We sell toys through chain stores and want a folding camera quadcopter with its own remote, for beginners aged 14 and up. It should travel in a coat pocket and show its picture on the pilot's phone.

1. Volume: 300,000 sets a year, aircraft and remote together.
2. Cost: no more than 15 US dollars a set, ex works.
3. Flight: 6 minutes of hover on a charge, from a 3.7 V supply at 18 W.
4. Mass: aircraft ready to fly, 120 g at most.
5. Folded by hand, without tools: no more than 135 x 105 x 55 mm. In flight the turning rotors must stay within 290 x 290 mm.
6. Camera: a bought 720p unit with Wi-Fi. The pilot sets its view before take-off, anywhere from level to 70° down, and it must stay there.
7. Safety: a blade that hits a finger or a chair must give way. A jammed rotor must be switched off. The aircraft must not be able to fly while it charges.
8. Charging: from the 5 V Micro-B lead that we already pack, in 3 hours at most. Buyers must be able to swap in a spare battery without tools.
9. Remote: runs on AA cells (LR6, 14.5 x 50.5 mm), has two thumb sticks, and holds a phone up to 76 mm wide and 10 mm thick. Control range 25 m in the open.
10. Use: dry, indoors or in calm air outdoors. It must survive a fall of 1 m onto a wooden floor.
11. Repair: the buyer changes a broken blade with a small screwdriver.

The maker is a general toy factory with its own toolroom, plastics shop, printing, sewing and assembly lines. Around it are suppliers of sheet metal, castings, turned and pressed metal parts, rubber, springs, wire, circuit boards, motors and batteries.

---

## What 6 minutes and 120 g ask for

Six minutes at 18 W is 1.8 Wh, or 0.49 Ah at 3.7 V. A 600 mAh pouch cell leaves about a fifth in hand.

At the 120 g limit the aircraft weighs 1.18 N, so each rotor lifts 0.29 N. Ideal hover power is W^1.5 / √(2ρA), which makes disc area the first choice.

| Rotor and drive | Worked at the limits | Verdict |
|---|---|---|
| 55 mm rotors on the motor shafts | 8.5 W ideal; 18 W would need 47 % overall efficiency | out: small brushed drives don't reach that |
| 102 mm rotors on the motor shafts | 4.5 mN·m at full thrust / 0.69 mN·m per A = 6.5 A | out: a blocked motor takes only 3.7 V / 0.6 Ω = 6.2 A |
| 102 mm rotors, geared 4 to 1 | 4.6 W ideal, 25 % needed; 4.5 / (0.69 x 4 x 0.85) = 1.9 A | chosen |

The motor is a 7 x 20 mm coreless brushed type, 52,000 rpm unloaded. At 8,250 rotor rpm it needs 2.38 V of back-EMF and 1.15 V for its resistance, 3.5 V in all. That leaves 0.2 V for losses in the cell, plug and leads, which must be worked out before full thrust is sure. Brushless motors would last longer, but each needs a three-phase controller. At 15 dollars a set I use brushed motors with one transistor each.

## Getting four rotors into a pocket

**Motor position.** An upright motor makes a pod about 22 mm deep. With 8 mm of propeller on top and two levels of arms, that is 60 mm folded, against 55 allowed. So the motor lies along the arm. A 12-tooth pinion drives a 48-tooth crown gear, and the pod is 12.8 mm deep.

**Arm levels.** With all arms at one level they would lie side by side. One more arm width of 9.8 mm on each side takes the folded width to about 114 mm, over the 105 allowed. I put the front arms 21 mm above the rear ones. The rear pair folds first, and the front pair folds over it. The front arms then need legs to reach the floor; the tail stands on feet under the belly.

Each arm swings 112° about a 4 mm post. Half of the post belongs to the shell below and half to the shell above, and a screw runs up through both. A moulded leaf spring clicks into a notch at each end of the swing. I estimate that it lets go at 0.6 N on the rotor, or 41 mN·m, nine times the rotor's 4.5 mN·m reaction. A knock in the folding direction therefore swings the arm in; from the other side, its stop takes the blow.

## Rotors that give way

Each blade swings freely on a 2.5 mm pin, 5.9 mm from the rotor's axis, and flies out as the rotor starts. A blade of about 0.35 g with its centre 26 mm out pulls 6.8 N at 8,250 rpm. It acts about 1.2 mm above the hub's plate and bends the pin's root at 6.8 x 1.2 / 1.53 = 5.3 MPa; ABS yields at about 40 MPa. The root's sharp corner raises the stress and each start repeats it, so the pin's life is to be tested. A cap keeps the blades on their pins, and one screw releases both.

The rotor shaft runs in two bronze bushes. The propeller hub is pressed down onto a 0.1 mm feeler, which sets the end float without close tolerances on the parts.

## Camera, battery and remote

**Camera.** A servo would add cost and mass for a view that is set before take-off. The housing turns by hand in a fork, from level to 80° down. Two O-rings, squeezed from 1 to 0.8 mm, hold it by friction.

**Battery.** The cell, charger and sockets share a cartridge that slides in from the tail and latches. The charge socket opens through its side wall, which the tunnel covers, so the aircraft can't fly on charge. The linear charger turns (5 - 3.7) x 0.3 = 0.4 W into heat inside a closed case. Doubling the current would double that, so I stay at 0.3 A and accept about 2.5 hours.

**Phone holder.** A 76 mm phone needs about 67 mm of travel. Rails that fit inside the remote are 61 mm long, so a single slide would come out of its guides. Two stages of 38 mm give 76 mm and leave 22 mm of rail in each slider. Three AA cells supply 4.5 V.

## Materials and processes at 300,000 sets

| Pieces | Material | Process | What it asks of the shape |
|---|---|---|---|
| Shells, arms, covers, hubs, cases, buttons | ABS | injection moulding | 1.0 mm general wall in the aircraft, 1.4 in the remote; draft; arms as open channels with covers |
| Blades | PP, which bends before it breaks | injection moulding | two hands; edges 0.72 mm thick |
| Pinions, crown gears | acetal | precision moulding | all teeth in one mould half, central gate |
| Light lens | tinted PC | injection moulding | polished cavity |
| Rotor shafts, 1.2 million | stainless steel 420 | cold heading from 2 mm wire | ends reduced to 1.5 mm, then knurled |
| Bushes, 2.4 million | sintered bronze | pressing and sintering | straight prism, so flats cost nothing |
| Clamp spring | spring steel | coiling | hooked ends |
| Three circuit boards | FR4 | etching, reflow | flat outlines |

I buy the motors, camera and Wi-Fi unit, cell, connectors, switches, stick units, O-rings and screws.

## Leads past a moving hinge

Two 0.6 mm leads run inside each arm and pass the hinge on the side that the arm folds to. Open is then their longest way, and folding only slackens them. A rubber sleeve grips each pair in the body, so no pull reaches the solder. The radio's aerial is a free wire in the tail.

Full throttle takes about 4 x 2 A for the motors and 0.4 A for the electronics, 8.4 A in all. The battery plug is rated at 9 A, only 7 % above this estimate, so its heating must be measured or a stronger plug chosen.

## Building and repairing it

1. Each arm is completed first: bushes, motor, shaft with gear, hub, cover, blades.
2. The plug, camera and rear arms go into the chassis from below, and the belly closes them in.
3. The front arms go on from above, then the flight board, whose leads are soldered from above.
4. The canopy closes the body, and the cartridge slides in.
5. The remote is built face down: keys, board, shoulder buttons, phone clamp and spring, then the rear shell, cells and door. The stick caps and antenna bars go on last, from the front.

The buyer can change blades and battery. The hubs are pressed on and the motor leads soldered, so a worn motor means a new arm fitted by a workshop.

## Check against the brief

| Target | Verdict |
|---|---|
| 300,000 a year | not shown: moulded, headed, sintered or bought parts suit it, but cavities and machine hours have to be worked out |
| 15 dollars | not costed; the parts must be priced before release; brushed motors, a hand-set camera and moulded gears serve it |
| 6 minutes, 3.7 V, 18 W | to be tested; the cell's energy covers it |
| 120 g | 95 to 106 g by estimate without rotor guards, to be weighed with them |
| Folded 135 x 105 x 55 | met: about 122 x 94 x 50, blades laid back along the arms and guards pulled off |
| Rotors within 290 x 290 | met: 258 x 233 |
| Camera to 70° down | met: 80°, with a bought 720p Wi-Fi unit; its hold in flight to be tested |
| Blades give way | not shown: a blade swings back 95°, then the hub's stop drives it on; the force on a finger or a chair to be worked out and tested |
| Jammed rotor off | missed at low throttle; to be tested at high throttle |
| No flight on charge | met: the tunnel covers the charge socket |
| Charge in 3 hours | about 2.5 by estimate, to be tested |
| Battery swap without tools | met: a thumb latch |
| AA cells, two sticks | met: 14.8 mm pitch and 14.6 mm depth for 14.5 mm cells; springs take up the length |
| Phone 76 x 10 | met: 84 x 11 |
| 25 m range | to be tested |
| Dry use | met; the vents are open and nothing is sealed |
| 1 m fall | to be tested |
| Blade change | met: one screw |

Weak spots, of which I accept only the first; the design can't be released until the other four are mended:
- Full thrust is only about 1.5 times the weight at the 120 g limit by estimate, so a tired cell will feel slow.
- The jam cut-out is firmware reading the supply current, and a controller that hangs would leave the motors running. The controller therefore needs a watchdog with its own clock, which the electrics don't name yet. It would reset a hung controller within about 0.1 s, which turns all motors off until the pilot starts them again. No other hardware backs up the cut-out. It trips at 2 A more than the throttles ask, but at a quarter throttle a blocked motor takes at most 6.2 / 4 = 1.5 A, so a jam is missed there. A margin that shrinks with the throttle, yet doesn't stop the motors in a gust, has to be worked out and tested.
- The model has no rotor guards, so two needs are missed: a blade can reach a face or an eye, and nothing but the detent keeps an arm from folding in flight. Snap-on guards must come with the set, pulled off by hand for folding. Their rings round rotors at two heights, their clips on the arms and the struts between them have to be worked out, all within the 14 g left below 120 g.
- A light bump in flight can fold an arm, and the aircraft then drops with its rotors turning. The guards must therefore be on for every flight, and each must join the front and rear arm of one side, which fold toward each other, and keep them apart; its hold in a bump has to be tested.
- The phone clamp's face covers up to 15 mm of the phone's lower edge in the middle, and can hide part of the picture. The face must be cut lower, or the app must keep the picture above it.

design.py (build123d, millimetres) builds the pieces and their assembly, and ends with product, the parts list, where each made piece names the folder of its shop programs. Its other words: bodies: what moves as one, the first standing still; joins: how the copies of a body hold; joints: a tree, each at 0 in the pose drawn; stops: copies that meet at the end of a range; couples: gears, screws, belts and cables; followers: pushed along until they touch; springs: their two ends; cables: drawn only; order: each copy with the way it comes from, and how far; show: about six seconds of the product at work; beside: lies by the product; limbs: a latch, tab or flap that bends as part of its piece; yearly: how many are made in a year; spec: the ratings, loads, sizes and flows of such a product; drives: what moves each axis; tools: tool points with their payload; balances: it walks, flies, swims or balances. Part 1 of 3:

FILE: design.py
"""Folding camera quadcopter with its remote control."""

import math
from functools import cache

from build123d import *


# Outlines run anticlockwise. (x, y, r) is a corner with its radius; (x, y) is a point on a curve between two sharp corners.
WALL = 1.0
DRAFT = 1.0
RIB_DRAFT = 0.6
LEAD_IN = 0.3
PRESS, PEG_PRESS, SHAFT_PRESS = 0.04, 0.03, 0.02  # interference in plastic, on the camera's pegs, and on the thin shafts
SCREW_D, PILOT_D, PASS_D, HEAD_ROOM_D, BOSS_D = 1.4, 1.1, 1.6, 3.3, 3.6

# Arm hinges and arms: the arm's origin is its rotor's axis, at its underside, with x pointing outward
FRONT_HINGE, FRONT_ANGLE, FRONT_Z = (18.5, 18.5), 27, 29
REAR_HINGE, REAR_ANGLE, REAR_Z = (20, -41), -31, 8
FOLD = 112
ARM_LENGTH, ARM_OFFSET, ARM_HALF, ARM_DEPTH = 68.5, 3.2, 4.9, 11
ROOT_WALL, ROOT_X = 1.6, -30  # the walls thicken behind the motor
TONGUE_Z = (2, 9)
STEP_X, UNDER_STEP_X = (-47.7, -52), (-45, -47)
DRUM_R, SLEEVE_D, POST_D, POST_PLAY, STUB_HEIGHT, END_PLAY = 5.3, 6.3, 4, 0.15, 3, 0.1
SPIGOT_D, SPIGOT_LENGTH, SPIGOT_PLAY, LIP, LIP_PLAY = 2.7, 0.8, 0.15, 1, 0.06  # spigots, dowels and lips that locate the shells on each other
WIRE_GATE, WIRE_GATE_TOP = (205, 325), 4.8  # wider than the fold, so that neither end sweeps the leads
DETENT_ANGLE, DETENT_BIAS, DETENT_RAMP = 153, 1.5, 35  # the bias presses the arm against each stop; the ramp is too flat to lock
NOTCH_R, PRELOAD, NOSE_HEIGHT, NOSE_R = 4.42, 0.3, 2.9, 0.3
LEAF_THICK, LEAF_LENGTH, LEAF_Z, LEAF_OVERHANG = (1.9, 1), 14, (5, 11.2), 1.8  # thickness at root and tip; 1.6 N seated, 5 N and 0.9 % strain on the drum
LEAF_TOWER = (8, 13.6, 5.8)  # inner and outer x, and length, of the hollow tower that a front leaf grows from
HEEL_STOP, HEEL_DOWEL, HEEL_CORE, DOWEL_D = [(12, -56, 0), (19, -56, 0), (19, -48, 0), (15.8, -44.8, 0), (12, -44.8, 0)], (14.7, -49.7), (14.9, -50.2), 1.5
GRIP_D, GRIP_BORE, GRIP_LENGTH, GRIP_SEAT = 3, 1.5, 3, 2.8  # sleeves that close on the motor leads in their seats
FRONT_GRIP, REAR_GRIP = (12.8, 7.5, 30.2), (14, -19, 22)
POD_R, POD_TOP, CROWN_R, CROWN_TOP = 9.1, 11.3, 7.5, 12.6
VENTS, VENT_Y, VENT_WIDTH = ((-11.5, 3), (-16.5, 4), (-22, 4)), 2.6, 1.8
LUG, LUG_TOP, POD_RIB = (-8.4, 6.2), 6, (134, 0.7, 1.2)  # the rib beside each lug: bearing, height, width
ROOT_SCREW_X, ROOT_SCREW_Z, COVER_END_X, COVER_THICK = -40, (1.2, 2.4), -61, 1.2
LEG_X, LEG_D, FOOT_D = 2.4, 11, 5.2
KEEL, KEEL_HALF = [(-22, 0), (-8.4, -4.2), (-2, -7.5)], 1  # x and z of the rib that carries the leg past the screws

# Drive: a motor along the arm, a pinion and a crown gear
MOTOR_D, MOTOR_LENGTH, MOTOR_X, MOTOR_Z, MOTOR_SHAFT_D, MOTOR_SHAFT_LENGTH = 7, 20, -9, 5.8, 0.8, 4
SADDLES_X, MOTOR_PAD, MOTOR_PAD_X = (-13.75, -19.25, -26), (5, 3, 1.5), -22.6
MODULE, PINION_TEETH, GEAR_TEETH, PRESSURE_ANGLE, SHIFT, BACKLASH = 0.3, 12, 48, 20, 0.2, 0.06
PINION_TIP_R, PINION_ROOT_R, PINION_WIDTH, PINION_X = 2.08, 1.43, 2.6, -8.4
BUSH_D, BUSH_FLATS, BUSH_LENGTH, BUSH_Z, TOWER_D = 4.8, 4.4, 2.5, (3.85, 10.1), 6.8
# The rotor is drawn at rest on the upper bush, its lowest place; thrust lifts it against the lower bush, and the crown's teeth are cut for that place.
# The gear is pressed up to the journal's lower shoulder. The hub is pressed down onto a feeler, which sets the end float; its bore and the upper shoulder leave it room.
JOURNAL_D, SHAFT_D, SHAFT_Z, SHAFT_LENGTH, SHAFT_POINT, SHAFT_PLAY, OIL_FILM, END_FLOAT = 2, 1.5, 1.5, 13.8, 0.2, 0.05, 0.02, 0.1
HUB_Z, HUB_ROOM, ROTOR_LIFT = BUSH_Z[1] + BUSH_LENGTH + OIL_FILM, 0.25, END_FLOAT - OIL_FILM
JOURNAL_TOP = HUB_Z - HUB_ROOM
GEAR_FACE_R, GEAR_TOOTH_Z, GEAR_WEB, GEAR_HUB_D, GEAR_HUB_Z = (6.9, 7.7), (3.55 - ROTOR_LIFT, 4.22 - ROTOR_LIFT), 1, 3.8, (SHAFT_Z, BUSH_Z[0] + OIL_FILM - END_FLOAT)

# Propeller
HUB_PLATE_Z, HUB_TOP, CAP_TOP = (15.5, 16.6), 18.8, 20.6
HUB_LENGTH, HUB_WIDTH, HUB_BLOCK, NECK_D = 17.8, 6.2, 5.66, 4.4
PIVOT_X, PIN_D, PIN_PLAY, CAP_SEAT = 5.9, 2.5, 0.2, 19.8
BLADE_Z, ROOT_R, ROOT_THICK, BLADE_LENGTH, BLADE_SWING, BLADE_LAND = 16.7, 2.8, 2, 45, 95, 0.72
BLADE_ROWS = [  # radius, leading y, trailing y, leading z, trailing z, camber, thickness
    (3.8, 3.7, -3.9, 1.3, -0.1, 0.2, 1.2), (8, 4.85, -6.1, 1.85, -2.55, 0.6, 1.1), (12.2, 5, -7.1, 2.2, -3.7, 0.8, 1), (16.4, 4.85, -6.95, 2, -3.35, 0.8, 0.95),
    (20.6, 4.65, -6.55, 1.9, -2.85, 0.75, 0.9), (24.8, 4.45, -6.1, 1.8, -2.35, 0.7, 0.9), (29, 4.25, -5.6, 1.7, -1.9, 0.65, 0.9), (33.2, 4.05, -5.1, 1.6, -1.5, 0.6, 0.85),
    (37.4, 3.85, -4.6, 1.5, -1.1, 0.5, 0.85), (41.6, 3.65, -4.05, 1.4, -0.75, 0.45, 0.8), (45.8, 3.45, -3.5, 1.3, -0.4, 0.4, 0.8)]

# Body: nose toward +y; outlines are the right half
BELLY_Z, SEAM_Z = 5, REAR_Z + TONGUE_Z[0] - END_PLAY
REAR_RIM, FRONT_RIM, RIM_RAMP_Y = 23.8, FRONT_Z + TONGUE_Z[0] - END_PLAY, (-20, -6)
SKIN_TOP = 46
ROOF_ROWS = [  # y, crown z, inner crease x and z, outer crease x and z, z at x = 28, depth of the nose panels
    (-58, 40.3, 9.4, 39.8, 14, 37, 31, 1), (-49, 41.4, 10.4, 40.8, 15, 38, 32, 1), (-38, 42.5, 11.6, 41.8, 16.4, 38.8, 33, 1),
    (-25, 43.5, 12.7, 42.6, 17.2, 39.7, 34.5, 1), (-11, 44.3, 13.5, 43.3, 17, 41, 36.5, 1), (2, 44.7, 14.2, 43.6, 16.2, 42.3, 38.2, 1),
    (11, 44.9, 15.2, 43.7, 17.9, 42, 38.9, 1), (21, 44.9, 16.3, 43.6, 20.4, 41.3, 39, 1), (33, 44.4, 16.3, 43.1, 21.6, 40.7, 38.6, 1),
    (44, 43.4, 15, 42.1, 20.1, 39.9, 36.8, 1), (51, 42.3, 13.3, 41.1, 17.4, 39.4, 34.8, 0.45), (57, 40.6, 10.6, 39.7, 13.6, 38.7, 32, 0.15),
    (61, 38.5, 8.4, 37.9, 11, 37.1, 29.4, 0.15), (65, 35, 6.5, 34.6, 8.6, 34, 25.5, 0.15)]
CREASE_STEP = (0.3, 0.45)
TAIL_ROUND, FLANK_ROUND, CHEEK_ROUND, NOSE_ROUND, EAR_ROUND = 5, 2, 1, 1.5, 0.6
HEAD_RIM = [(12, -3.2, 0), (26.4, 10.3, 0), (26.5, 20), (26.2, 32), (25, 45), (22, 53.7), (16.6, 59.8), (9, 62.7), (0, 63.6)]
HEAD_TOP = [(11, -1, 0), (25.7, 13, 0), (25.8, 21), (25.4, 32), (24, 44.5), (20.7, 52.7), (15.4, 58.2), (8.4, 60.6), (0, 61.3)]
HEAD_CHIN, CHIN_Z = [(9, 2, 0), (14.6, 10, 0), (14.7, 20), (14.7, 32), (14.4, 44), (13.2, 50), (10.2, 54), (5.5, 56), (0, 56.5)], (25.5, 29.7)
TAIL_RINGS = [  # z, then the tail's corner, the flank, and its end inside the head
    (REAR_RIM - 1, [(13.5, -56.4, 0), (16.3, -42), (17.4, -23.7), (18, 2.4), (18, 12, 0)]),
    (31, [(12.3, -54.7, 0), (15.6, -42), (17, -23.7), (17.8, 2.4), (17.8, 12, 0)]),
    (38.3, [(11.2, -51.8, 0), (13.6, -41), (15.6, -23.7), (17, 2.4), (17.2, 12, 0)]),
    (SKIN_TOP, [(9.8, -45, 0), (10.9, -38), (12.6, -23.7), (14, 2.4), (14.3, 12, 0)])]
EAR = [(9, -55.7, 0), (13.9, -55.7, 0), (23.7, -46.7, 0.8), (25.9, -33, 0.8), (15, -21.1, 0), (9, -21.1, 0)]
EAR_TOP = [(9, -53.7, 0), (12.6, -53.7, 0), (23.1, -46.1, 0.8), (25.5, -33.1, 0.8), (14.8, -21.4, 0), (9, -21.4, 0)]
EAR_SLOPE = ((8, 30.6), (27, 24.9))  # x and z of the ear's top
PANEL = [(14.6, 12, 0), (15.8, 20), (16, 30), (15, 41), (11.4, 53.5, 0), (2.2, 54.5, 0), (2.9, 46), (3.9, 39), (7, 25.6), (10.7, 17.4)]
PANEL_SLOPE, LOUVRE_DEPTH, LOUVRE_SLIT = 12, 0.5, 0.9
LOUVRES = [[(5.2, 42.3), (13.5, 39.6), (13.1, 42.2), (4.8, 44.9)], [(6.5, 33.2), (14.9, 29.9), (14.5, 33.9), (5.7, 37.2)]]
EYE = [(12.4, 57.2, 0.6), (14.3, 52.3, 4), (19, 46.8, 4), (23.2, 43.4, 0.5), (19.7, 51.6, 6), (15.7, 56.5, 2)]
LENS_STRAP = [(12.2, 55.8, 0.5), (13.8, 51.8, 1), (18, 45.5, 1), (22.3, 42, 0.6), (22.6, 44.5, 1), (19.4, 51.6, 6), (15, 57.2, 3), (7.5, 59.8, 6)]
LENS_PIN, LENS_PIN_D, LENS_POST, LENS_DEPTH = (5, 57.8), 1.6, (9, 57.3), 2.3
BUTTON_Y, BUTTON_R, BUTTON_SLIT, BUTTON_NECK, BUTTON_ROOT_Y, BUTTON_TRAVEL = 2.6, 3.6, 0.7, 1.4, -4.6, 0.25  # the neck is long enough to spring back
BUTTON_GAP, BUTTON_PIN_Y = 0.3, 4.6  # free play of all buttons, and the pin
HULL = [(13.4, -56.2, 0.8), (23.7, -46.7, 0.8), (25.9, -33, 0.8), (17.4, -23.7, 0.5), (17.6, 2, 3), (15.5, 8, 3), (15.5, 38.5, 2)]
HULL_FOOT = [(13.4, -52.6, 0.8), (23.3, -46, 0.8), (25.5, -33.1, 0.8), (17.05, -23.8, 0.5), (17.25, 2, 3), (15.15, 8, 3), (15.15, 38.15, 2)]
HULL_FRONT_Y = HULL[-1][1]
DECK_Z, BUTTRESS = 21.9, [(13.6, 4.3, 0), (18, 4.3, 0), (17.8, 6.7, 0), (13.6, 6.7, 0)]
TAIL_SCREW, TAIL_TOWER_TOP, BELLY_SCREW, NOSE_SCREW, NOSE_TOWER_TOP = (7, -40.5), 35, (10.6, 35.4), (19, 39.8), 33
BELLY_LIP_Y, NOSE_LIP_Y, FLANK_RIBS_Y = (-22, 31), 33, (-5, 0)
FOOT_X, FOOT_Y = 9.5, (-37, -24)
LATCH_BAY = (7.5, -44.4)  # half width and front of the belly's notch for the thumb
LED = (14, 46.5, 33)

# Camera, about its tilt axis
CAMERA_Y, CAMERA_Z, CAMERA_TILT = 47.5, 16.5, 80
CAMERA_SIZE, CAMERA_FRONT, CAMERA_BACK, CAMERA_DRAFT, CAMERA_WALL = (20, 12.4), 10, 5.5, 2, 1.2
TRUNNION_D, FORK_X, CAMERA_PEG_X = 4, (10.8, 12.8), 7.5
CORD, SQUEEZED, RING_SEAT = 1, 0.8, 3  # of the friction rings; their seats have no draft
SENSOR, SENSOR_Y, LENS_D = 8, (2, 5.5), 6.4
CHIN_STOP = (42.85, 8.2)

# Battery cartridge
PACK_Y, PACK_HALF, PACK_Z, PACK_LID_Z, PACK_TOP, PACK_PLAY = (-55.3, 6), 12.5, 10, 20.5, 21.7, 0.2
PACK_HEEL_Y, GUIDE_RIB_Y, GUIDE_RIB_TOP, GUIDE_LEAD = -52.6, (-44.3, 0), 12.6, 15
CELL_SIZE, CELL_Y = (20, 45, 8), -50.9  # it hangs from the lid, with 1.5 to swell
LATCH_Y, LATCH_Z, LATCH_HALF, LATCH_LIFT = (-50.8, -28.4), (6.7, 8.3), 5.5, 4.6  # under the closed floor, which is its stop; it lets go at about 4 N
CATCH_Y, CATCH_TOP, BARB, BARB_HALF = -42.2, 6.5, 0.8, 3
THUMB_RIBS = ((-45.8, 4.4), (-48, 3.2), (-50.2, 1.8))  # y and lower end; they stand out of the belly, for the thumb to draw the cartridge
SOCKET_SIZE, SOCKET_Y = (7.5, 5.4, 4), PACK_Y[1] - WALL - 0.1
CHARGER, CHARGER_Z, CHARGER_PEGS, CHARGE_LAMP, CHARGE_PADS = (11.2, -4.6, 4.8), 11.6, ((2.2, 2.6), (-2.2, 2.6)), (-6.2, 1.9), ((-9.4, -0.6), (-9.4, -3))  # half width, rear and front edge
USB_SIZE, USB_MOUTH, USB_Y = (5.4, 7.5, 2.5), (6.9, 1.85), 0.1  # USB 2.0 Micro-B receptacle
PLUG_SIZE, PLUG_Y, PLUG_PIN_Z, PLUG_PITCH, PLUG_PIN_D = (8, 4, 8), 7.2, 16, 2.54, 1

# Boards
BOARD_SIZE, BOARD_Y, BOARD_Z, BOARD_THICK, BOARD_CORNER = (25, 52), -11, 33, 0.8, 1
BOARD_TAB = (6.2, 21.5)  # half width and end of the tab that carries the supply's pads and the shunt
BOARD_SCREWS, BOARD_PEGS = ((-5.4, 12.3), (5.4, -28.3)), ((5.4, 12.3), (-5.4, -28.3))
MOTOR_PADS, LAMP_PADS = (((10.8, 4.5), (8.26, 4.5)), ((10.8, -23.5), (8.26, -23.5))), ((10.8, 12.8), (8.8, 12.8))  # right side: plus, minus
SUPPLY_PADS, WIFI_PADS, ANTENNA_PAD = ((1.7, 19.2), (-1.7, 19.2)), ((-10.8, -34.5), (-8.8, -34.5), (-6.8, -34.5)), (0, -29.3)
SWITCH_Y, SWITCH_SIZE, SWITCH_BODY, SWITCH_HEIGHT = 3.8, 6, 3.5, 5
WIFI_SIZE, WIFI_Y, WIFI_Z, WIFI_PEGS, PEG_D = (15, 23), 24.5, 6.8, ((-5, 15.2), (5, 33.8)), 1.6

# The four arms: name, hand (1 turns its rotor anticlockwise and folds clockwise), side, hinge, angle, height, hub angle, blade angles
ARMS = [
    ("front right", 1, 1, FRONT_HINGE, FRONT_ANGLE, FRONT_Z, -17, (-36, 60)),
    ("front left", -1, -1, FRONT_HINGE, 180 - FRONT_ANGLE, FRONT_Z, -11.5, (-88, 87)),
    ("rear left", 1, -1, REAR_HINGE, 180 - REAR_ANGLE, REAR_Z, 5, (-85, 84)),
    ("rear right", -1, 1, REAR_HINGE, REAR_ANGLE, REAR_Z, -66, (-22, 92))]

# Remote: x right, y up, z out of its face, origin on the seam between the sticks
REMOTE_AT, REMOTE_YAW = (10, 240), -5
R_WALL, R_SCREW_D, R_SCREW_LENGTH, R_PILOT_D, R_PASS_D, R_HEAD_ROOM_D, R_BOSS_D = 1.4, 2.2, 8, 1.7, 2.4, 4.8, 4.8
R_BOTTOM, R_TOP, R_BAND_Z, R_FACE_Z, R_BACK_Z = -31.3, 32.5, 21.3, 22, -18  # depths
R_UPPER = [(66.3, 8, 100), (62.8, 29, 3.5), (43.5, 31.8, 3.5), (39.7, 30.6, 1), (36.5, R_TOP, 3.5)]
R_LOWER = [(31, R_BOTTOM, 60), (60.4, -23.8, 3.5)]
CLAMP_SEAM, CLAMP_GAP = [(27, -12.8), (36.5, -21.2), (70, -21.2)], 0.15
FACE_BAND = [(31.5, 18.2, 2), (45, 31, 0), (45, 40, 0)]
STICK_X, BEZEL_R, BEZEL_TOP, STICK_HOLE_D, STICK_CAP_D, STICK_CAP_Z, STICK_RIBS, STICK_SWING = 46, (11.2, 15.3), 24.4, 12, 20.5, (28, 32), 24, 18
STICK_SIZE, STICK_HEIGHT, STICK_PIVOT_Z, STEM_D, STEM_TOP, STEM_SLEEVE = 13, 8.5, 16, 3.5, 29, 5.5
KEYS, KEY_D, POWER_KEY, POWER_D, KEY_TOP, KEY_PLAY = ((48.9, 21.6), (17.3, 10.9), (21.8, -1.6)), 8.3, (0, -4.2), 11.6, 24.2, 0.5
LAMP_HOLES, LAMP_HOLE_D = [(4.5 + 4.5 * k, 22) for k in range(4)], 1.8
SHOULDER, SHOULDER_ANGLE, SHOULDER_LENGTH, SHOULDER_Z = (52, 30.55), -8.3, 15.5, (0.15, 12)
BAR_PIVOT, BAR_LENGTH, BAR_THICK, BAR_ANGLES, BAR_SWING, BAR_STOP_Y = (31.7, 38.3), 54, 4.4, (6.8, -1.3), 95, 33.8
BAR_SEAT, BAR_LUG, DOOR_BOSS, R_PILOT_TOP, R_LIP_Y = 1.8, 6, 8.6, 17.5, -19
R_BOARD, R_BOARD_Z, R_BOARD_THICK = (58, -10.5, 25.6), 9.6, 1.6  # half width, lower and upper edge
R_BOARD_SCREWS = ((34, -6.5), (-34, -6.5), (34, 17), (-34, 17), (-6.5, 9))
R_SHELL_SCREWS = ((55.5, -15.5), (33.5, 28.4))
SHELF_Z, CLAMP_Z, JAW_X, STAGE, PHONE_PAD = 7.6, 0.15, 36, 38, (16, 10, 1)  # the clamp telescopes in two stages and takes a phone 84 wide and 11 thick
JAW_LIP, PHONE_REST_Z = 3, 5.5  # the face overhangs the upper jaw; two rests keep the phone off the spring
RAIL_X, RAIL_Z, RAIL_END, RAIL_HOOK = (13.2, 20.2), (1.55, 4.55), 30.4, (1.5, 6)
SLIDER_X, SLIDER_Y, SLIDER_Z, SLIDER_SIZE, SLIDER_SLOT, SLIDER_HOOK, GUIDE_Y = 10.15, (-29.8, 31), 3.1, (5.8, 10.15), 3.4, 1.35, (-28.6, -13)
CLAMP_FACE = ((-12, 21.8), (-22, 20.6), (-32, 17.9))  # y and z of its curved face
SPRING_Y, SPRING_Z, SPRING_D, SPRING_WIRE, SPRING_POST_D = (-24.3, 25.8), 2.7, 5, 0.5, 3.2  # ends of the coil; 1.1 N shut, 7 N on a phone
BAY, CELL_PITCH, AA_D, AA_LENGTH, CONTACT_X = (28.6, 22.6), 14.8, 14.3, 50.3, 27.5
R_SUPPLY_PADS = ((24, 14.8), (-24, -7.5))  # plus, minus
DOOR, DOOR_SCREW_X, DOOR_WELL = (39, 24), 34, (7, 2.1)


# ---------------------------------------------------------------- drafted features

def tan(degrees):
    return math.tan(math.radians(degrees))


def polar(r, degrees, about=(0, 0)):
    return about[0] + r * math.cos(math.radians(degrees)), about[1] + r * math.sin(math.radians(degrees))


def both(half):
    """A whole outline from its right half."""
    return [*half, *((-p[0], *p[1:]) for p in reversed(half) if p[0])]


def blend(first, second, share):
    """The outline that lies so far on the way from one to another."""
    return [(*(a + (b - a) * share for a, b in zip(p[:2], q[:2])), *p[2:]) for p, q in zip(first, second)]


def rectangle(x0, x1, y0, y1, r=0):
    (x0, x1), (y0, y1) = sorted((x0, x1)), sorted((y0, y1))
    return [(x0, y0, r), (x1, y0, r), (x1, y1, r), (x0, y1, r)]


def ring(outline, z, inset=0.0):
    """The outline as a wire at height z, moved inward by inset."""
    flat, nodes = [Vector(p[0], p[1], z) for p in outline], []
    for k, p in enumerate(outline):
        before, after = (flat[k] - flat[k - 1]).normalized(), (flat[(k + 1) % len(flat)] - flat[k]).normalized()
        inward = Vector(0, 0, 1).cross(before + after) / (1 + before.dot(after))
        nodes.append((flat[k] + inward * inset, before, after, p[2] if len(p) > 2 else None))
    edges, run = [], []
    for k, (at, before, after, r) in enumerate([*nodes, nodes[0]]):
        if r is None:
            run.append(at)
            continue
        turn = math.atan2(before.cross(after).Z, before.dot(after))
        r = r and max(r - math.copysign(1, turn) * inset, 0.15)
        reach = r * math.tan(abs(turn) / 2)
        start, end = at - before * reach, at + after * reach
        if len(run) > 1:
            edges.append(Edge.make_spline([*run, start]))
        elif run and (run[0] - start).length > 1e-5:
            edges.append(Edge.make_line(run[0], start))
        if r and k < len(nodes):
            edges.append(Edge.make_three_point_arc(start, at + (after - before).normalized() * r * (1 / math.cos(turn / 2) - 1), end))
        run = [end]
    return Wire(edges)


def stack(*rings):
    return Solid.make_loft(list(rings), ruled=True)


def taper(outline, z0, z1, draft=DRAFT, inset=0.0, true_at=None):
    """A prism from z0 that narrows toward z1; the outline is true at z0, or at true_at."""
    way, base = math.copysign(tan(draft), draft * (z1 - z0)), z0 if true_at is None else true_at
    return stack(*(ring(outline, z, inset + (z - base) * way) for z in sorted((z0, z1))))


def block(x0, x1, y0, y1, z0, z1, draft=RIB_DRAFT, r=0):
    return taper(rectangle(x0, x1, y0, y1, r), z0, z1, draft)


def peg(x, y, d, z0, z1, draft=RIB_DRAFT):
    """A boss or core pin, d across at z0, that narrows toward z1."""
    base = Plane((x, y, z0), x_dir=(1, 0, 0), z_dir=(0, 0, z1 - z0))
    if not draft:
        return Solid.make_cylinder(d / 2, abs(z1 - z0), base)
    return Solid.make_cone(d / 2, d / 2 - abs(z1 - z0) * tan(draft), abs(z1 - z0), base)


def lead_in(x, y, d, z, way):
    """The chamfer at the mouth of a bore that runs up (1) or down (-1) from z."""
    return peg(x, y, d + 2 * LEAD_IN + 0.2, z - 0.1 * way, z + (LEAD_IN + 0.1) * way, 45)


def rod(start, way, d, length):
    return Solid.make_cylinder(d / 2, length, Plane(start, z_dir=way))


def along_x(profile, x0, x1):
    """A (y, z) profile from x0 to x1."""
    return Solid.extrude(Face(Wire.make_polygon([(x0, y, z) for y, z in profile])), (x1 - x0, 0, 0))


def along_y(profile, y0, y1):
    """An (x, z) profile from y0 to y1."""
    return Solid.extrude(Face(Wire.make_polygon([(x, y0, z) for x, z in profile])), (0, y1 - y0, 0))


def pair(*solids):
    """Features of the right side, and their mirror images."""
    return [*solids, *(s.mirror(Plane.YZ) for s in solids)]


def cut(*solids):
    add(list(solids), mode=Mode.SUBTRACT)


def keep(solid):
    add(solid, mode=Mode.INTERSECT)


def spun(profile, axis=Axis.Z):
    """A (radius, z) profile revolved."""
    return Solid.revolve(Face(Wire.make_polygon([(r, 0, z) for r, z in profile])), 360, axis)


# ---------------------------------------------------------------- arms

HINGE = (-ARM_LENGTH, -ARM_OFFSET)


def arm_outline():
    """Beam, tongue and the drum round the hinge."""
    heel, throat = (0.6, ARM_OFFSET + ARM_HALF), (8.5, ARM_OFFSET - ARM_HALF)
    first, last = (math.degrees(math.atan2(p[1], p[0]) + way * math.acos(DRUM_R / math.hypot(*p))) % 360 for p, way in ((heel, 1), (throat, -1)))
    quarter = (last - first) / 4
    drum = [(*polar(DRUM_R / math.cos(math.radians(quarter)), first + k * quarter, HINGE), DRUM_R) for k in (1, 3)]
    return [(-3, -ARM_HALF, 0), (-3, ARM_HALF, 0), (heel[0] - ARM_LENGTH, ARM_HALF, 1.3), *drum, (throat[0] - ARM_LENGTH, -ARM_HALF, 6)]


def arm_beam(inset=0.0):
    """The beam with its slanted step down to the tongue; with inset, the room in it."""
    fold_x, outer_x = (x + 1.2 * inset for x in STEP_X)
    lean = (outer_x - fold_x) / (2 * ARM_HALF)
    step = [(-90, -12, 0), (fold_x + lean * (ARM_HALF - 12), -12, 0), (fold_x + lean * (ARM_HALF + 12), 12, 0), (-90, 12, 0)]
    beam = taper(arm_outline(), WALL - inset, ARM_DEPTH - inset, inset=inset, true_at=WALL)
    return beam.cut(stack(ring(step, TONGUE_Z[1] - inset, 1.2), ring(step, ARM_DEPTH + 1, -0.6)))


def arm_underside(lift=0.0):
    """What lies under the arm's rim, which rises to the tongue."""
    return along_y([(40, -30), (40, WALL + lift), (UNDER_STEP_X[0], WALL + lift), (UNDER_STEP_X[1], TONGUE_Z[0] + lift), (-110, TONGUE_Z[0] + lift), (-110, -30)], -40, 40)


def wire_gate(lift=0.0):
    """The notch in the drum through which the motor's leads leave."""
    first, last = WIRE_GATE
    gate = [(*polar(r, a, HINGE), 0) for r, a in ((1, first), (9, first), (12, (first + last) / 2), (9, last), (1, last))]
    return taper(gate, 0, WIRE_GATE_TOP + lift, 0)


def bush_body(interference=0.0):
    """Two flats key the bush in its seat; the gear and the hub keep it there."""
    half = (BUSH_FLATS - interference) / 2
    return peg(0, 0, BUSH_D - interference, 0, BUSH_LENGTH, 0) & block(-BUSH_D, BUSH_D, -half, half, 0, BUSH_LENGTH, 0)


def motor_seat(interference):
    return rod((MOTOR_X, 0, MOTOR_Z), (-1, 0, 0), MOTOR_D - interference, MOTOR_LENGTH)


def vent_slots(rows, z0, z1):
    return [block(x - length / 2, x + length / 2, side * (VENT_Y - VENT_WIDTH / 2), side * (VENT_Y + VENT_WIDTH / 2), z0, z1, 0, 0.7) for x, length in rows for side in (1, -1)]


def notch_angles():
    """Where the drum's two notches lie: a little beyond the leaf's nose, open and folded."""
    return DETENT_ANGLE - DETENT_BIAS, DETENT_ANGLE + FOLD + DETENT_BIAS


@cache
def make_arm_a():
    roof = ARM_DEPTH - WALL
    with BuildPart() as arm:
        add(arm_beam())
        add(peg(0, 0, 2 * POD_R, WALL, POD_TOP, DRAFT))
        add(peg(0, 0, 2 * CROWN_R, POD_TOP, CROWN_TOP, 8))
        fillet([e for e in arm.edges().filter_by(GeomType.CIRCLE) if e.arc_center.Z > ARM_DEPTH + 0.1 and e.radius > CROWN_R + 1], 0.25)
        fillet(arm.edges().group_by(Axis.Z)[-1], 0.4)
        add([peg(LUG[0], side * LUG[1], BOSS_D + 0.2, WALL, LUG_TOP, DRAFT) for side in (1, -1)])
        add([Rot(0, 0, side * POD_RIB[0]) * block(POD_R - 0.6, POD_R + POD_RIB[1], -POD_RIB[2] / 2, POD_RIB[2] / 2, WALL, POD_TOP - 0.4, DRAFT, 0.4) for side in (1, -1)])
        cut(arm_beam(ROOT_WALL), arm_beam(WALL) & block(ROOT_X, 10, -10, 10, -1, ARM_DEPTH, 0), peg(*HINGE, 2 * (DRUM_R - WALL) - 0.04, 0, WIRE_GATE_TOP + 0.5, DRAFT))
        cut(peg(0, 0, 2 * (POD_R - WALL) + 0.04, 0, POD_TOP - WALL, DRAFT), peg(0, 0, 2 * (CROWN_R - WALL), 0, CROWN_TOP - WALL, DRAFT))
        cut(wire_gate())
        # hinge sleeve, and the solid band of the drum that bears the detent notches
        add([peg(*HINGE, SLEEVE_D, TONGUE_Z[1] - 0.5, WALL), peg(*HINGE, 2 * DRUM_R - 1.2, TONGUE_Z[1] - 0.5, TONGUE_Z[1] - NOSE_HEIGHT - 0.6)])
        cut(arm_underside(), *(peg(*HINGE, POST_D + POST_PLAY, z, sum(TONGUE_Z) / 2) for z in TONGUE_Z), peg(*HINGE, POST_D + POST_PLAY, TONGUE_Z[1], ARM_DEPTH, 0))
        cut(*(lead_in(*HINGE, POST_D + POST_PLAY, z, way) for z, way in zip(TONGUE_Z, (1, -1))))
        for angle in notch_angles():
            with BuildSketch(Plane.XY.offset(TONGUE_Z[1])):
                with Locations(Pos(*polar(NOTCH_R, angle, HINGE)) * Rot(0, 0, angle)):
                    Polygon((0, 0), (2 * tan(DETENT_RAMP), -2), (2 * tan(DETENT_RAMP), 2), align=None)
            extrude(amount=-NOSE_HEIGHT - 0.1, mode=Mode.SUBTRACT)
        # bearing tower with a seat at each end
        add(peg(0, 0, TOWER_D + 0.2, CROWN_TOP - 0.5, BUSH_Z[0]))
        cut(*(peg(0, 0, JOURNAL_D + 0.9, z, sum(BUSH_Z) / 2 + BUSH_LENGTH / 2) for z in (BUSH_Z[0], CROWN_TOP)), *(Pos(0, 0, z) * bush_body(PRESS) for z in BUSH_Z))
        cut(lead_in(0, 0, BUSH_D - 0.1, BUSH_Z[0], 1), lead_in(0, 0, BUSH_D - 0.1, CROWN_TOP, -1))
        # motor saddles and end stops
        half = ARM_HALF - 0.6
        add([block(x - 0.5, x + 0.5, -half, half, roof + 0.2, MOTOR_Z) for x in SADDLES_X])
        add([block(x, x + WALL, -half, half, roof + 0.2, 8, 0) for x in (MOTOR_X, MOTOR_X - MOTOR_LENGTH - WALL - 0.05)])
        cut(motor_seat(PRESS))
        # three screws close the channel into a box
        add(peg(ROOT_SCREW_X, 0, BOSS_D + 0.1, roof, ROOT_SCREW_Z[1]))
        cut(pilot(ROOT_SCREW_X, 0, ROOT_SCREW_Z[1], roof - 1))
        for side in (1, -1):
            cut(peg(LUG[0], side * LUG[1], PILOT_D + 0.04, LUG_TOP - 0.6, 0), peg(LUG[0], side * LUG[1], 1.7, LUG_TOP, LUG_TOP - 0.6))
        cut(*vent_slots(VENTS, roof - 0.1, roof + 2))
    return arm.part


@cache
def make_arm_b():
    with BuildPart() as arm:
        add(make_arm_a().mirror(Plane.XZ))
    return arm.part


def cover_profile(z0, z1):
    """Side view of the cover between two levels of its plate; it climbs into the tongue."""
    rise = TONGUE_Z[0]
    return [(20, z0), (20, z1), (UNDER_STEP_X[0] + 0.4 * z1, z1), (UNDER_STEP_X[1] - 1 + 0.4 * z1, z1 + rise), (-80, z1 + rise),
            (-80, z0 + rise), (UNDER_STEP_X[1] - 1, z0 + rise), (UNDER_STEP_X[0], z0)]


def arm_cover(leg):
    inner = ARM_HALF - ROOT_WALL - 0.15
    with BuildPart() as cover:
        with BuildSketch(Plane.XY.offset(WALL)):
            Circle(POD_R)
            with Locations((LUG[0], LUG[1]), (LUG[0], -LUG[1])):
                Circle(BOSS_D / 2 + 0.1)
            Rectangle(-UNDER_STEP_X[0] - 0.5, 2 * ARM_HALF, align=(Align.MAX, Align.CENTER))
        extrude(amount=-COVER_THICK)
        add(along_y(cover_profile(0, COVER_THICK), -inner, inner) & block(COVER_END_X, MOTOR_X, -9, 9, -1, 9, 0))
        # lip that centres it in the pod, two ribs that end at the motor's last saddle, and the well for the third screw
        add(peg(0, 0, 2 * (POD_R - WALL - 0.15), WALL, WALL + 0.9, 0) - peg(0, 0, 2 * (POD_R - 2 * WALL - 0.3), 0, 3, 0))
        add([block(ROOT_SCREW_X, SADDLES_X[-1], side * (inner - 1.1), side * inner, WALL, ROOT_SCREW_Z[1], 0) for side in (1, -1)])
        add(peg(ROOT_SCREW_X, 0, HEAD_ROOM_D + 2.4, 0, ROOT_SCREW_Z[1], 0))
        cut(*screw_way(ROOT_SCREW_X, 0, ROOT_SCREW_Z[0], -1, ROOT_SCREW_Z[1]))
        cut(*(peg(LUG[0], side * LUG[1], PASS_D, -1, WALL, 0) for side in (1, -1)))
        # saddles that clamp the motor against the arm's, and slots that let the rotor's wash out past it
        add([block(x - 0.6, x + 0.6, -inner, inner, WALL, MOTOR_Z - 2.8, 0).cut(motor_seat(PRESS)) for x in SADDLES_X])
        cut(*vent_slots(VENTS[1:], -1, 2))
        if leg:
            add(along_y([*KEEL, (KEEL[-1][0], 0.3), (KEEL[0][0], 0.3)], -2, 2) & block(-30, 0, -KEEL_HALF, KEEL_HALF, 0.3, -10))
            add(Pos(LEG_X, 0) * spun([(0, 0), (LEG_D / 2, 0), (FOOT_D / 2, 0.5 - FRONT_Z), (FOOT_D / 2 - 0.5, -FRONT_Z), (0, -FRONT_Z)]))
            cut(Pos(LEG_X, 0) * spun([(0, 2), (LEG_D / 2 - WALL + 0.18, 2), (FOOT_D / 2 - WALL + 0.05, 1.2 - FRONT_Z), (0, 1.2 - FRONT_Z)]))
        else:
            add(peg(5, 0, 2.6, 0, -2, 15))  # bumper
    return cover.part


@cache
def make_front_cover():
    return arm_cover(leg=True)


@cache
def make_rear_cover():
    return arm_cover(leg=False)


# ---------------------------------------------------------------- drive

BASE_R = MODULE * PINION_TEETH / 2 * math.cos(math.radians(PRESSURE_ANGLE))


def pinion_flank(r):
    """Pressure angle in degrees, and half the tooth's angle in radians, at radius r of the pinion."""
    slant, pitch_slant = math.acos(min(BASE_R / r, 1)), math.radians(PRESSURE_ANGLE)
    at_pitch = (math.pi / 2 + 2 * SHIFT * math.tan(pitch_slant) - BACKLASH / MODULE / 2) / PINION_TEETH
    return math.degrees(slant), at_pitch + (math.tan(pitch_slant) - pitch_slant) - (math.tan(slant) - slant)


@cache
def make_pinion():
    spot = lambda r, centre, side: polar(r, centre + side * math.degrees(pinion_flank(r)[1]))
    pitch, middle = 360 / PINION_TEETH, (BASE_R + PINION_TIP_R) / 2
    with BuildPart() as pinion:
        with BuildSketch():
            with BuildLine():
                for a in (k * pitch for k in range(PINION_TEETH)):
                    ThreePointArc(*(spot(r, a, -1) for r in (BASE_R, middle, PINION_TIP_R)))
                    Line(spot(PINION_TIP_R, a, -1), spot(PINION_TIP_R, a, 1))
                    ThreePointArc(*(spot(r, a, 1) for r in (PINION_TIP_R, middle, BASE_R)))
                    Polyline(spot(BASE_R, a, 1), spot(PINION_ROOT_R, a, 1), spot(PINION_ROOT_R, a + pitch, -1), spot(BASE_R, a + pitch, -1))
            make_face()
            Circle((MOTOR_SHAFT_D - SHAFT_PRESS) / 2, mode=Mode.SUBTRACT)
        extrude(amount=PINION_WIDTH)
    return pinion.part


def crown_section(r):
    """The crown's tooth at radius r: the rack tooth that the pinion rolls on there."""
    rolling = r * PINION_TEETH / GEAR_TEETH
    slant, half_angle = pinion_flank(rolling)
    half = lambda z: math.pi * r / GEAR_TEETH - rolling * half_angle - BACKLASH + (MOTOR_Z - ROTOR_LIFT - rolling - z) * tan(max(slant, 14))
    root, tip = GEAR_TOOTH_Z
    return Wire.make_polygon([(r, -half(root), root), (r, half(root), root), (r, half(tip), tip), (r, -half(tip), tip)])


@cache
def make_crown_gear():
    root = GEAR_TOOTH_Z[0]
    with BuildPart() as gear:
        with BuildSketch(Plane.XY.offset(root)):
            Circle(GEAR_FACE_R[1] + 0.05)
            with PolarLocations(4.3, 5):
                Circle(1.3, mode=Mode.SUBTRACT)
        extrude(amount=-GEAR_WEB)
        add([peg(0, 0, GEAR_HUB_D, root, z) for z in GEAR_HUB_Z])
        with PolarLocations(0, GEAR_TEETH, 180 / GEAR_TEETH):
            add(stack(*(crown_section(r) for r in GEAR_FACE_R)))
        cut(peg(0, 0, SHAFT_D - SHAFT_PRESS, *GEAR_HUB_Z, 0))
    return gear.part


@cache
def make_rotor_shaft():
    with BuildPart() as shaft:  # knurled under the gear and under the hub
        Cylinder(SHAFT_D / 2, SHAFT_LENGTH, align=(Align.CENTER, Align.CENTER, Align.MIN))
        chamfer(shaft.edges().filter_by(GeomType.CIRCLE), SHAFT_POINT)
        add(peg(0, 0, JOURNAL_D, GEAR_HUB_Z[1] - SHAFT_Z, JOURNAL_TOP - SHAFT_Z, 0))
    return shaft.part


@cache
def make_bush():
    with BuildPart() as bush:
        add(bush_body())
        cut(peg(0, 0, JOURNAL_D + SHAFT_PLAY, 0, BUSH_LENGTH, 0))
    return bush.part


@cache
def make_motor_can():
    with BuildPart() as can:
        Cylinder(MOTOR_D / 2, MOTOR_LENGTH, align=(Align.CENTER, Align.CENTER, Align.MAX))
        chamfer(can.edges().filter_by(GeomType.CIRCLE), 0.25)
        cut(peg(0, 0, MOTOR_SHAFT_D + 0.05, 0, -12, 0))
    return can.part


@cache
def make_motor_rotor():
    with BuildPart() as rotor:  # the shaft's end is knurled, and drawn plain
        add(peg(0, 0, MOTOR_SHAFT_D, -11.9, MOTOR_SHAFT_LENGTH, 0))
    return rotor.part


@cache
def make_pad(length, width, thick):
    """Self-adhesive foam, at its free thickness."""
    with BuildPart() as pad:
        Box(length, width, thick, align=(Align.CENTER, Align.CENTER, Align.MIN))
    return pad.part


@cache
def make_lead_grip():
    with BuildPart() as grip:
        with BuildSketch():
            Circle(GRIP_D / 2)
            Circle(GRIP_BORE / 2, mode=Mode.SUBTRACT)
        extrude(amount=GRIP_LENGTH)
    return grip.part


@cache
def make_ring(bore):
    with BuildPart() as o_ring:
        Torus((bore + CORD) / 2, CORD / 2)
    return o_ring.part


# ---------------------------------------------------------------- propeller

@cache
def make_hub():
    with BuildPart() as hub:
        with BuildSketch(Plane.XY.offset(HUB_PLATE_Z[0])):
            SlotOverall(HUB_LENGTH, HUB_WIDTH)
        extrude(amount=HUB_PLATE_Z[1] - HUB_PLATE_Z[0])
        add(peg(0, 0, NECK_D, HUB_PLATE_Z[0], HUB_Z, 4))
        add(block(-HUB_BLOCK / 2, HUB_BLOCK / 2, -HUB_WIDTH / 2, HUB_WIDTH / 2, HUB_PLATE_Z[1], HUB_TOP, 0))  # the blades' stop
        add([peg(x, 0, PIN_D, HUB_PLATE_Z[1], HUB_TOP + 0.1, 0) for x in (PIVOT_X, -PIVOT_X)])
        add([peg(x, 0, PIN_D - 0.9, HUB_TOP + 0.1, CAP_TOP - 0.4, 0) for x in (PIVOT_X, -PIVOT_X)])
        cut(peg(0, 0, SHAFT_D - SHAFT_PRESS, HUB_Z, SHAFT_Z + SHAFT_LENGTH + HUB_ROOM, 0), peg(0, 0, PILOT_D, HUB_Z, HUB_TOP, 0))
    return hub.part


@cache
def make_hub_cap():
    rib = 0.5
    with BuildPart() as cap:
        with BuildSketch(Plane.XY.offset(HUB_TOP)):
            SlotOverall(HUB_LENGTH, HUB_WIDTH)
        extrude(amount=CAP_TOP - HUB_TOP)
        with BuildSketch(Plane.XY.offset(CAP_TOP)):  # panels between the rim, the eyes and the ribs
            SlotOverall(HUB_LENGTH - 2 * rib, HUB_WIDTH - 2 * rib)
            Circle(HEAD_ROOM_D / 2 + 0.35, mode=Mode.SUBTRACT)
            Rectangle(HUB_LENGTH, rib, mode=Mode.SUBTRACT)
            with GridLocations(PIVOT_X, 0, 3, 1):
                Rectangle(rib, HUB_WIDTH, mode=Mode.SUBTRACT)
            with GridLocations(2 * PIVOT_X, 0, 2, 1):
                Circle(1.4, mode=Mode.SUBTRACT)
        extrude(amount=-0.3, mode=Mode.SUBTRACT)
        cut(peg(0, 0, HEAD_ROOM_D - 0.2, CAP_TOP, CAP_SEAT, 0), peg(0, 0, PASS_D, HUB_TOP, CAP_TOP, 0))
        for x in (PIVOT_X, -PIVOT_X):
            cut(peg(x, 0, PIN_D - 0.7, HUB_TOP, CAP_TOP, 0), peg(x, 0, PIN_D + 0.2, HUB_TOP, HUB_TOP + 0.25, 0))
    return cap.part


def blade_section(x, lead_y, trail_y, lead_z, trail_z, camber, thick):
    """A cambered plate with blunt edges."""
    arcs = [[(x, lead_y, lead_z + side * BLADE_LAND / 2), (x, (lead_y + trail_y) / 2, (lead_z + trail_z) / 2 + camber + side * thick / 2),
             (x, trail_y, trail_z + side * BLADE_LAND / 2)] for side in (1, -1)]
    return Wire([Edge.make_three_point_arc(*arcs[0]), Edge.make_line(arcs[0][2], arcs[1][2]),
                 Edge.make_three_point_arc(*arcs[1][::-1]), Edge.make_line(arcs[1][0], arcs[0][0])])


@cache
def make_blade_a():
    root = [(-ROOT_R, -ROOT_R, ROOT_R), (4.6, -ROOT_R, 4), (9, -1.5, 1.7), (9, 1.5, 1.7), (4.6, ROOT_R, 4), (-ROOT_R, ROOT_R, ROOT_R)]
    with BuildPart() as blade:
        add(Solid.make_loft([blade_section(*row) for row in BLADE_ROWS]))
        keep(taper([(0, -12, 0), (37, -12, 0), (BLADE_LENGTH, -3, 2), (BLADE_LENGTH, 3, 2), (37, 12, 0), (0, 12, 0)], -6, 6, 0))
        add(taper(root, 0, ROOT_THICK, 0))
        cut(taper(root, ROOT_THICK, ROOT_THICK - 0.5, 0, inset=0.8) & block(3.2, 12, -5, 5, 0, 3, 0))
        cut(peg(0, 0, PIN_D + PIN_PLAY, 0, ROOT_THICK, 0))
    return blade.part


@cache
def make_blade_b():
    with BuildPart() as blade:
        add(make_blade_a().mirror(Plane.XZ))
    return blade.part


# ---------------------------------------------------------------- body

@cache
def roof(drop=0.0, panel=False):
    """All that lies under the canopy's top, or under a surface so far below it. The panels' floor is flatter: deep beside the spine, running out at the crease."""
    if drop:
        return Pos(0, 0, -drop) * roof(panel=panel)
    sections = []
    for y, crown, x1, z1, x2, z2, z3, depth in ROOF_ROWS:
        side = [(x1, z1), (x2, z2), (x2 + CREASE_STEP[0], z2 - CREASE_STEP[1]), (28, z3), (28, 15)]
        if panel:
            side, crown = [(x1 + 0.6, z1 - 0.45), (28, z3 - 2), (28, 15)], crown - depth
        skirt = [(x, y, z) for x, z in [*side, *((-x, z) for x, z in reversed(side))]]
        sections.append(Wire([Edge.make_three_point_arc(skirt[-1], (0, y, crown), skirt[0]), *(Edge.make_line(a, b) for a, b in zip(skirt, skirt[1:]))]))
    return Solid.make_loft(sections)


def under_rim(lift=0.0):
    """All that lies under the seam between chassis and canopy."""
    return along_x([(-100, -30), (100, -30), (100, FRONT_RIM + lift), (RIM_RAMP_Y[1], FRONT_RIM + lift), (RIM_RAMP_Y[0], REAR_RIM + lift), (-100, REAR_RIM + lift)], -70, 70)

def head_ring(z, inset):
    """The head's outline at height z."""
    return ring(both(blend(HEAD_RIM, HEAD_TOP, (z - FRONT_RIM) / (SKIN_TOP - FRONT_RIM))), z, inset)


@cache
def canopy_body(inset=0.0):
    """The canopy's outer body, or the one that lies inset inside it; both run on below the seam."""
    head = stack(head_ring(FRONT_RIM - 1 - inset, inset), head_ring(SKIN_TOP, inset))
    tail = Solid.make_loft([ring(both(half), z - inset * (k != 1), inset) for k, (z, half) in enumerate(TAIL_RINGS)])
    (x0, z0), (x1, z1) = EAR_SLOPE
    ear = stack(ring(EAR, REAR_RIM - 0.3 - inset, inset), ring(EAR_TOP, 32, inset)) & along_y([(x0, 15), (x0, z0 - 1.05 * inset), (x1, z1 - 1.05 * inset), (x1, 15)], -60, -15)
    body = (head.fuse(tail) & roof(1.05 * inset)).solid()
    upper = lambda y0, y1, x=0: [e for e in body.edges() if e.length > 15 and e.center().Z > 36 and y0 < e.center().Y < y1 and abs(e.center().X) >= x]
    body = body.fillet(TAIL_ROUND - inset, upper(-60, -45))
    if not inset:
        body = body.fillet(FLANK_ROUND, upper(-40, -15))
        body = body.fillet(CHEEK_ROUND, upper(0, 60, x=24))
        body = body.fillet(NOSE_ROUND, upper(62, 70))
        ear = ear.solid().fillet(EAR_ROUND, ear.faces().sort_by(Axis.Z)[-1].edges())
    return body.fuse(*pair(ear))


def panel(drop=0.0, grow=0.0):
    """What is sunk out of the nose on the right of the spine."""
    return taper(PANEL, SKIN_TOP, 39 - drop, PANEL_SLOPE, -grow, true_at=44) - roof(drop, panel=True)


def arm_window(rear, lift=0.0):
    """The notch that the right arm's tongue swings in; its two ends are the arm's stops."""
    outer, inner = ARM_OFFSET + ARM_HALF + 0.01, ARM_OFFSET - ARM_HALF - 0.01
    folded = [polar(math.hypot(x, inner), math.degrees(math.atan2(inner, x)) - FOLD) for x in (0, 26)]
    window = taper([(*p, 0) for p in (*folded, (26, -26), (26, outer), (0, outer))], -2, TONGUE_Z[1] + END_PLAY + lift, true_at=WALL)
    if rear:
        return Pos(*REAR_HINGE, REAR_Z) * Rot(0, 0, REAR_ANGLE) * window.mirror(Plane.XZ)
    return Pos(*FRONT_HINGE, FRONT_Z) * Rot(0, 0, FRONT_ANGLE) * window


def upper_post(hinge, arm_z, top, ribbed=False):
    """The hinge post's upper half, hanging from top with its shoulder; behind a face that shows, the shoulder is two ribs."""
    shoulder = arm_z + TONGUE_Z[1] + END_PLAY
    x, y, reach = *hinge, SLEEVE_D / 2 - 0.2
    crown = [peg(x, y, POST_D + 0.25, top, shoulder), block(x - reach, x + reach, y - 0.6, y + 0.6, top, shoulder)] if ribbed else [peg(x, y, SLEEVE_D - 0.3, top, shoulder)]
    end = arm_z + TONGUE_Z[0] - END_PLAY + STUB_HEIGHT
    return [*crown, peg(x, y, POST_D, shoulder, end), peg(x, y, SPIGOT_D, end, end - SPIGOT_LENGTH, 0)]


def lower_post(hinge, arm_z, bottom):
    """The hinge post's lower half, standing on its shoulder, with a socket for the upper half's spigot."""
    shoulder = arm_z + TONGUE_Z[0] - END_PLAY
    socket = peg(*hinge, SPIGOT_D + SPIGOT_PLAY, shoulder + STUB_HEIGHT, shoulder + STUB_HEIGHT - SPIGOT_LENGTH - 0.1, 0)
    return [peg(*hinge, SLEEVE_D - 0.3, bottom, shoulder), peg(*hinge, POST_D, shoulder, shoulder + STUB_HEIGHT) - socket]


def pilot(x, y, mouth, bottom):
    return peg(x, y, PILOT_D + 0.04, mouth, bottom)


def screw_way(x, y, seat, mouth, through, head=HEAD_ROOM_D, shank=PASS_D):
    """A counterbore from mouth to the head's seat, and the clearance hole beyond it."""
    return [peg(x, y, head, seat, mouth, -RIB_DRAFT), peg(x, y, shank + 0.06, seat, through)]


@cache
def make_canopy():
    switch_top = BOARD_Z + BOARD_THICK + SWITCH_HEIGHT
    with BuildPart() as canopy:
        add(canopy_body())
        cut(canopy_body(WALL).cut(*pair(panel(WALL + LOUVRE_DEPTH - 0.05, WALL))))
        add(pair(block(13.4, 19, 2.6, 3.9, SKIN_TOP, FRONT_RIM + 0.5) & canopy_body(WALL / 2)))  # rib behind the folded arm's stop
        add(pair(block(FRONT_HINGE[0] - 1.5, FRONT_HINGE[0] - 0.3, 2.7, FRONT_HINGE[1], SKIN_TOP, FRONT_Z + TONGUE_Z[1] + 0.3) & canopy_body(WALL / 2)))  # ties that stop to the hinge post
        cut(under_rim(), *pair(arm_window(rear=False)))
        # nose panels with their louvres, and the eyes
        cut(*pair(panel()))
        for back_in, back_out, front_out, front_in in LOUVRES:
            cut(*pair(taper([(*p, 0) for p in (back_in, back_out, front_out, front_in)], 36, SKIN_TOP, 0) - roof(LOUVRE_DEPTH, panel=True)))
            slit = [(front_in[0] + 0.5, front_in[1] - 0.3 - LOUVRE_SLIT), (front_out[0] - 0.4, front_out[1] - LOUVRE_SLIT), (front_out[0] - 0.4, front_out[1]), (front_in[0] + 0.5, front_in[1] - 0.3)]
            cut(*pair(taper([(*p, 0) for p in slit], 36, SKIN_TOP, 0)))
        cut(*pair(taper(EYE, 34, SKIN_TOP, 0)))
        # power button: a tongue slit out of the top, with its sign
        with BuildSketch(Plane.XY.offset(40)):
            with Locations((0, BUTTON_Y)):
                Circle(BUTTON_R + BUTTON_SLIT)
                Rectangle(2 * (BUTTON_NECK + BUTTON_SLIT), BUTTON_Y - BUTTON_ROOT_Y, align=(Align.CENTER, Align.MAX))
                Circle(BUTTON_R, mode=Mode.SUBTRACT)
                Rectangle(2 * BUTTON_NECK, 10, align=(Align.CENTER, Align.MAX), mode=Mode.SUBTRACT)
        extrude(amount=6, mode=Mode.SUBTRACT)
        with BuildSketch(Plane.XY.offset(44.45)):
            with Locations((0, BUTTON_Y)):
                Circle(2.9)
                Circle(2.3, mode=Mode.SUBTRACT)
                Rectangle(2.8, 3, align=(Align.CENTER, Align.MIN), mode=Mode.SUBTRACT)
                Rectangle(0.6, 2.6, align=(Align.CENTER, Align.MIN))
        extrude(amount=1, mode=Mode.SUBTRACT)
        # the button's pin, hinge posts, tail and nose bosses and the lens's pins
        add(peg(0, BUTTON_PIN_Y, 2, 44.1, switch_top + BUTTON_GAP))
        hanging = [*upper_post(FRONT_HINGE, FRONT_Z, SKIN_TOP, ribbed=True), peg(*TAIL_SCREW, BOSS_D + 0.2, SKIN_TOP, TAIL_TOWER_TOP),
                   peg(*NOSE_SCREW, BOSS_D + 0.1, SKIN_TOP, NOSE_TOWER_TOP), peg(*LENS_PIN, LENS_PIN_D, SKIN_TOP, 37.3, 0)]
        add(pair(*(s & roof(0.5) for s in hanging)))
        cut(*pair(pilot(*FRONT_HINGE, FRONT_RIM + STUB_HEIGHT - SPIGOT_LENGTH, 40.3), pilot(*TAIL_SCREW, TAIL_TOWER_TOP, 40.6), pilot(*NOSE_SCREW, NOSE_TOWER_TOP, 39.8)))
    return canopy.part


@cache
def make_light_lens():
    with BuildPart() as lens:
        add((taper(both(LENS_STRAP), 30, SKIN_TOP, 0) & roof(1.05 * WALL + 0.05)) - roof(LENS_DEPTH))
        add(pair((taper(EYE, 30, SKIN_TOP, 0, inset=0.1) & roof(0.05)) - roof(1.8)))
        cut(*pair(peg(*LENS_PIN, LENS_PIN_D - PRESS, 30, SKIN_TOP, 0)))
    return lens.part


def hull_ring(z, inset=0.0):
    return ring(both(blend(HULL_FOOT, HULL, (z - SEAM_Z) / (REAR_RIM - SEAM_Z))), z, inset)


def hull(z0, z1, inset=0.0):
    """The lower body, which widens upward and overhangs at the tail."""
    return stack(hull_ring(z0, inset), hull_ring(z1, inset))


def chin(inset=0.0):
    """The underside of the head, from the hull out to the canopy's rim."""
    return stack(ring(both(HEAD_CHIN), CHIN_Z[0] + 1.05 * inset, 0.2 * inset), ring(both(HEAD_RIM), CHIN_Z[1] + 0.85 * inset, 0.1 + inset),
                 ring(both(HEAD_RIM), FRONT_RIM + 1 + inset, inset - 0.08))


def detent(rear):
    """The right leaf: the x of its face toward the drum, the y of its root and of its nose, and its lower and upper z."""
    hinge, arm_z = (REAR_HINGE, REAR_Z) if rear else (FRONT_HINGE, FRONT_Z)
    nose_y = polar(NOTCH_R, REAR_ANGLE - DETENT_ANGLE if rear else FRONT_ANGLE + DETENT_ANGLE, hinge)[1]
    return hinge[0] - DRUM_R + 0.02, nose_y + LEAF_LENGTH, nose_y, arm_z + LEAF_Z[0], arm_z + LEAF_Z[1]


def nose_reach():
    """From a leaf's face to where its nose's flanks meet. The leaf is drawn as moulded, so the nose stands into the notch's flank by the preload."""
    return DRUM_R - 0.02 - NOTCH_R * (1 + tan(DETENT_BIAS) * tan(DETENT_RAMP)) + PRELOAD


def nose_z(rear):
    """The middle of a leaf's nose, where its drafts meet."""
    return (REAR_Z if rear else FRONT_Z) + TONGUE_Z[1] - NOSE_HEIGHT / 2


def leaf_window(rear, z0, z1):
    """The opening in the deck through which the mould reaches a leaf."""
    face, root_y, nose_y, *_ = detent(rear)
    return block(face - LEAF_THICK[0] - 0.4, face + (1.3 if rear else 0.83), root_y, nose_y - LEAF_OVERHANG - 1, z0, z1, 0)


def leaf(rear):
    """A tapered spring above the motor leads' way, with a nose at its tip."""
    face, root_y, nose_y, *ends = detent(rear)
    (root, tip), z, reach = LEAF_THICK, nose_z(rear), nose_reach() + 0.1
    blade = [(face - tip, nose_y - LEAF_OVERHANG, 0), (face, nose_y - LEAF_OVERHANG, 0), (face, root_y + 0.6, 0), (face - root, root_y + 0.6, 0)]
    half = reach / tan(DETENT_RAMP)
    nose = taper([(face - 0.1, nose_y - half, 0), (face - 0.1 + reach, nose_y, NOSE_R), (face - 0.1, nose_y + half, 0)], z - NOSE_HEIGHT / 2, z + NOSE_HEIGHT / 2, 0)
    return nose.fuse(*(taper(blade, z, end, RIB_DRAFT) for end in ends))


def tower_room(z0, z1, grow=0.0):
    """The hollow of the right front leaf's tower."""
    (x0, x1, length), root_y = LEAF_TOWER, detent(rear=False)[1]
    return block(x0 + 1.15 - grow, x1 - 1.15 + grow, root_y + 1.25 - grow, root_y + length - 1.1 + grow, z0, z1, RIB_DRAFT, 0.6)


def heel_stop():
    """The buttress in the tail's corner that cups the open right rear arm's heel."""
    heel = taper(arm_outline(), 0, DECK_Z, inset=-0.01, true_at=WALL).mirror(Plane.XZ)
    heel = Pos(*REAR_HINGE, REAR_Z) * Rot(0, 0, REAR_ANGLE) * Pos(ARM_LENGTH, -ARM_OFFSET) * heel
    return (taper(HEEL_STOP, DECK_Z + 0.3, SEAM_Z, RIB_DRAFT, true_at=SEAM_Z) & hull(SEAM_Z, REAR_RIM, WALL / 2)) - heel


def nose_lip():
    """A lip that stands inside the canopy's rim, round the nose."""
    lip = stack(*(head_ring(z, WALL + LIP_PLAY) for z in (FRONT_RIM, FRONT_RIM + LIP))).fuse(chin(WALL / 2) & under_rim())
    room = stack(ring(both(HEAD_RIM), CHIN_Z[0], 2.3), ring(both(HEAD_RIM), FRONT_RIM + 2, 2.2))
    return (lip - room) & block(-30, 30, NOSE_LIP_Y, 70, CHIN_Z[0], FRONT_RIM + 2, 0)


def belly_lip(z0, z1, play=0.0):
    """What lies inside the middle of the hull's flanks: the belly's tongue is this less its room, and the chassis has a rebate for it."""
    return taper(both(HULL_FOOT), z0, z1, DRAFT, WALL / 2 - play, true_at=SEAM_Z) & block(-30, 30, BELLY_LIP_Y[0] - 2 * play, BELLY_LIP_Y[1] + 2 * play, 0, 20, 0)
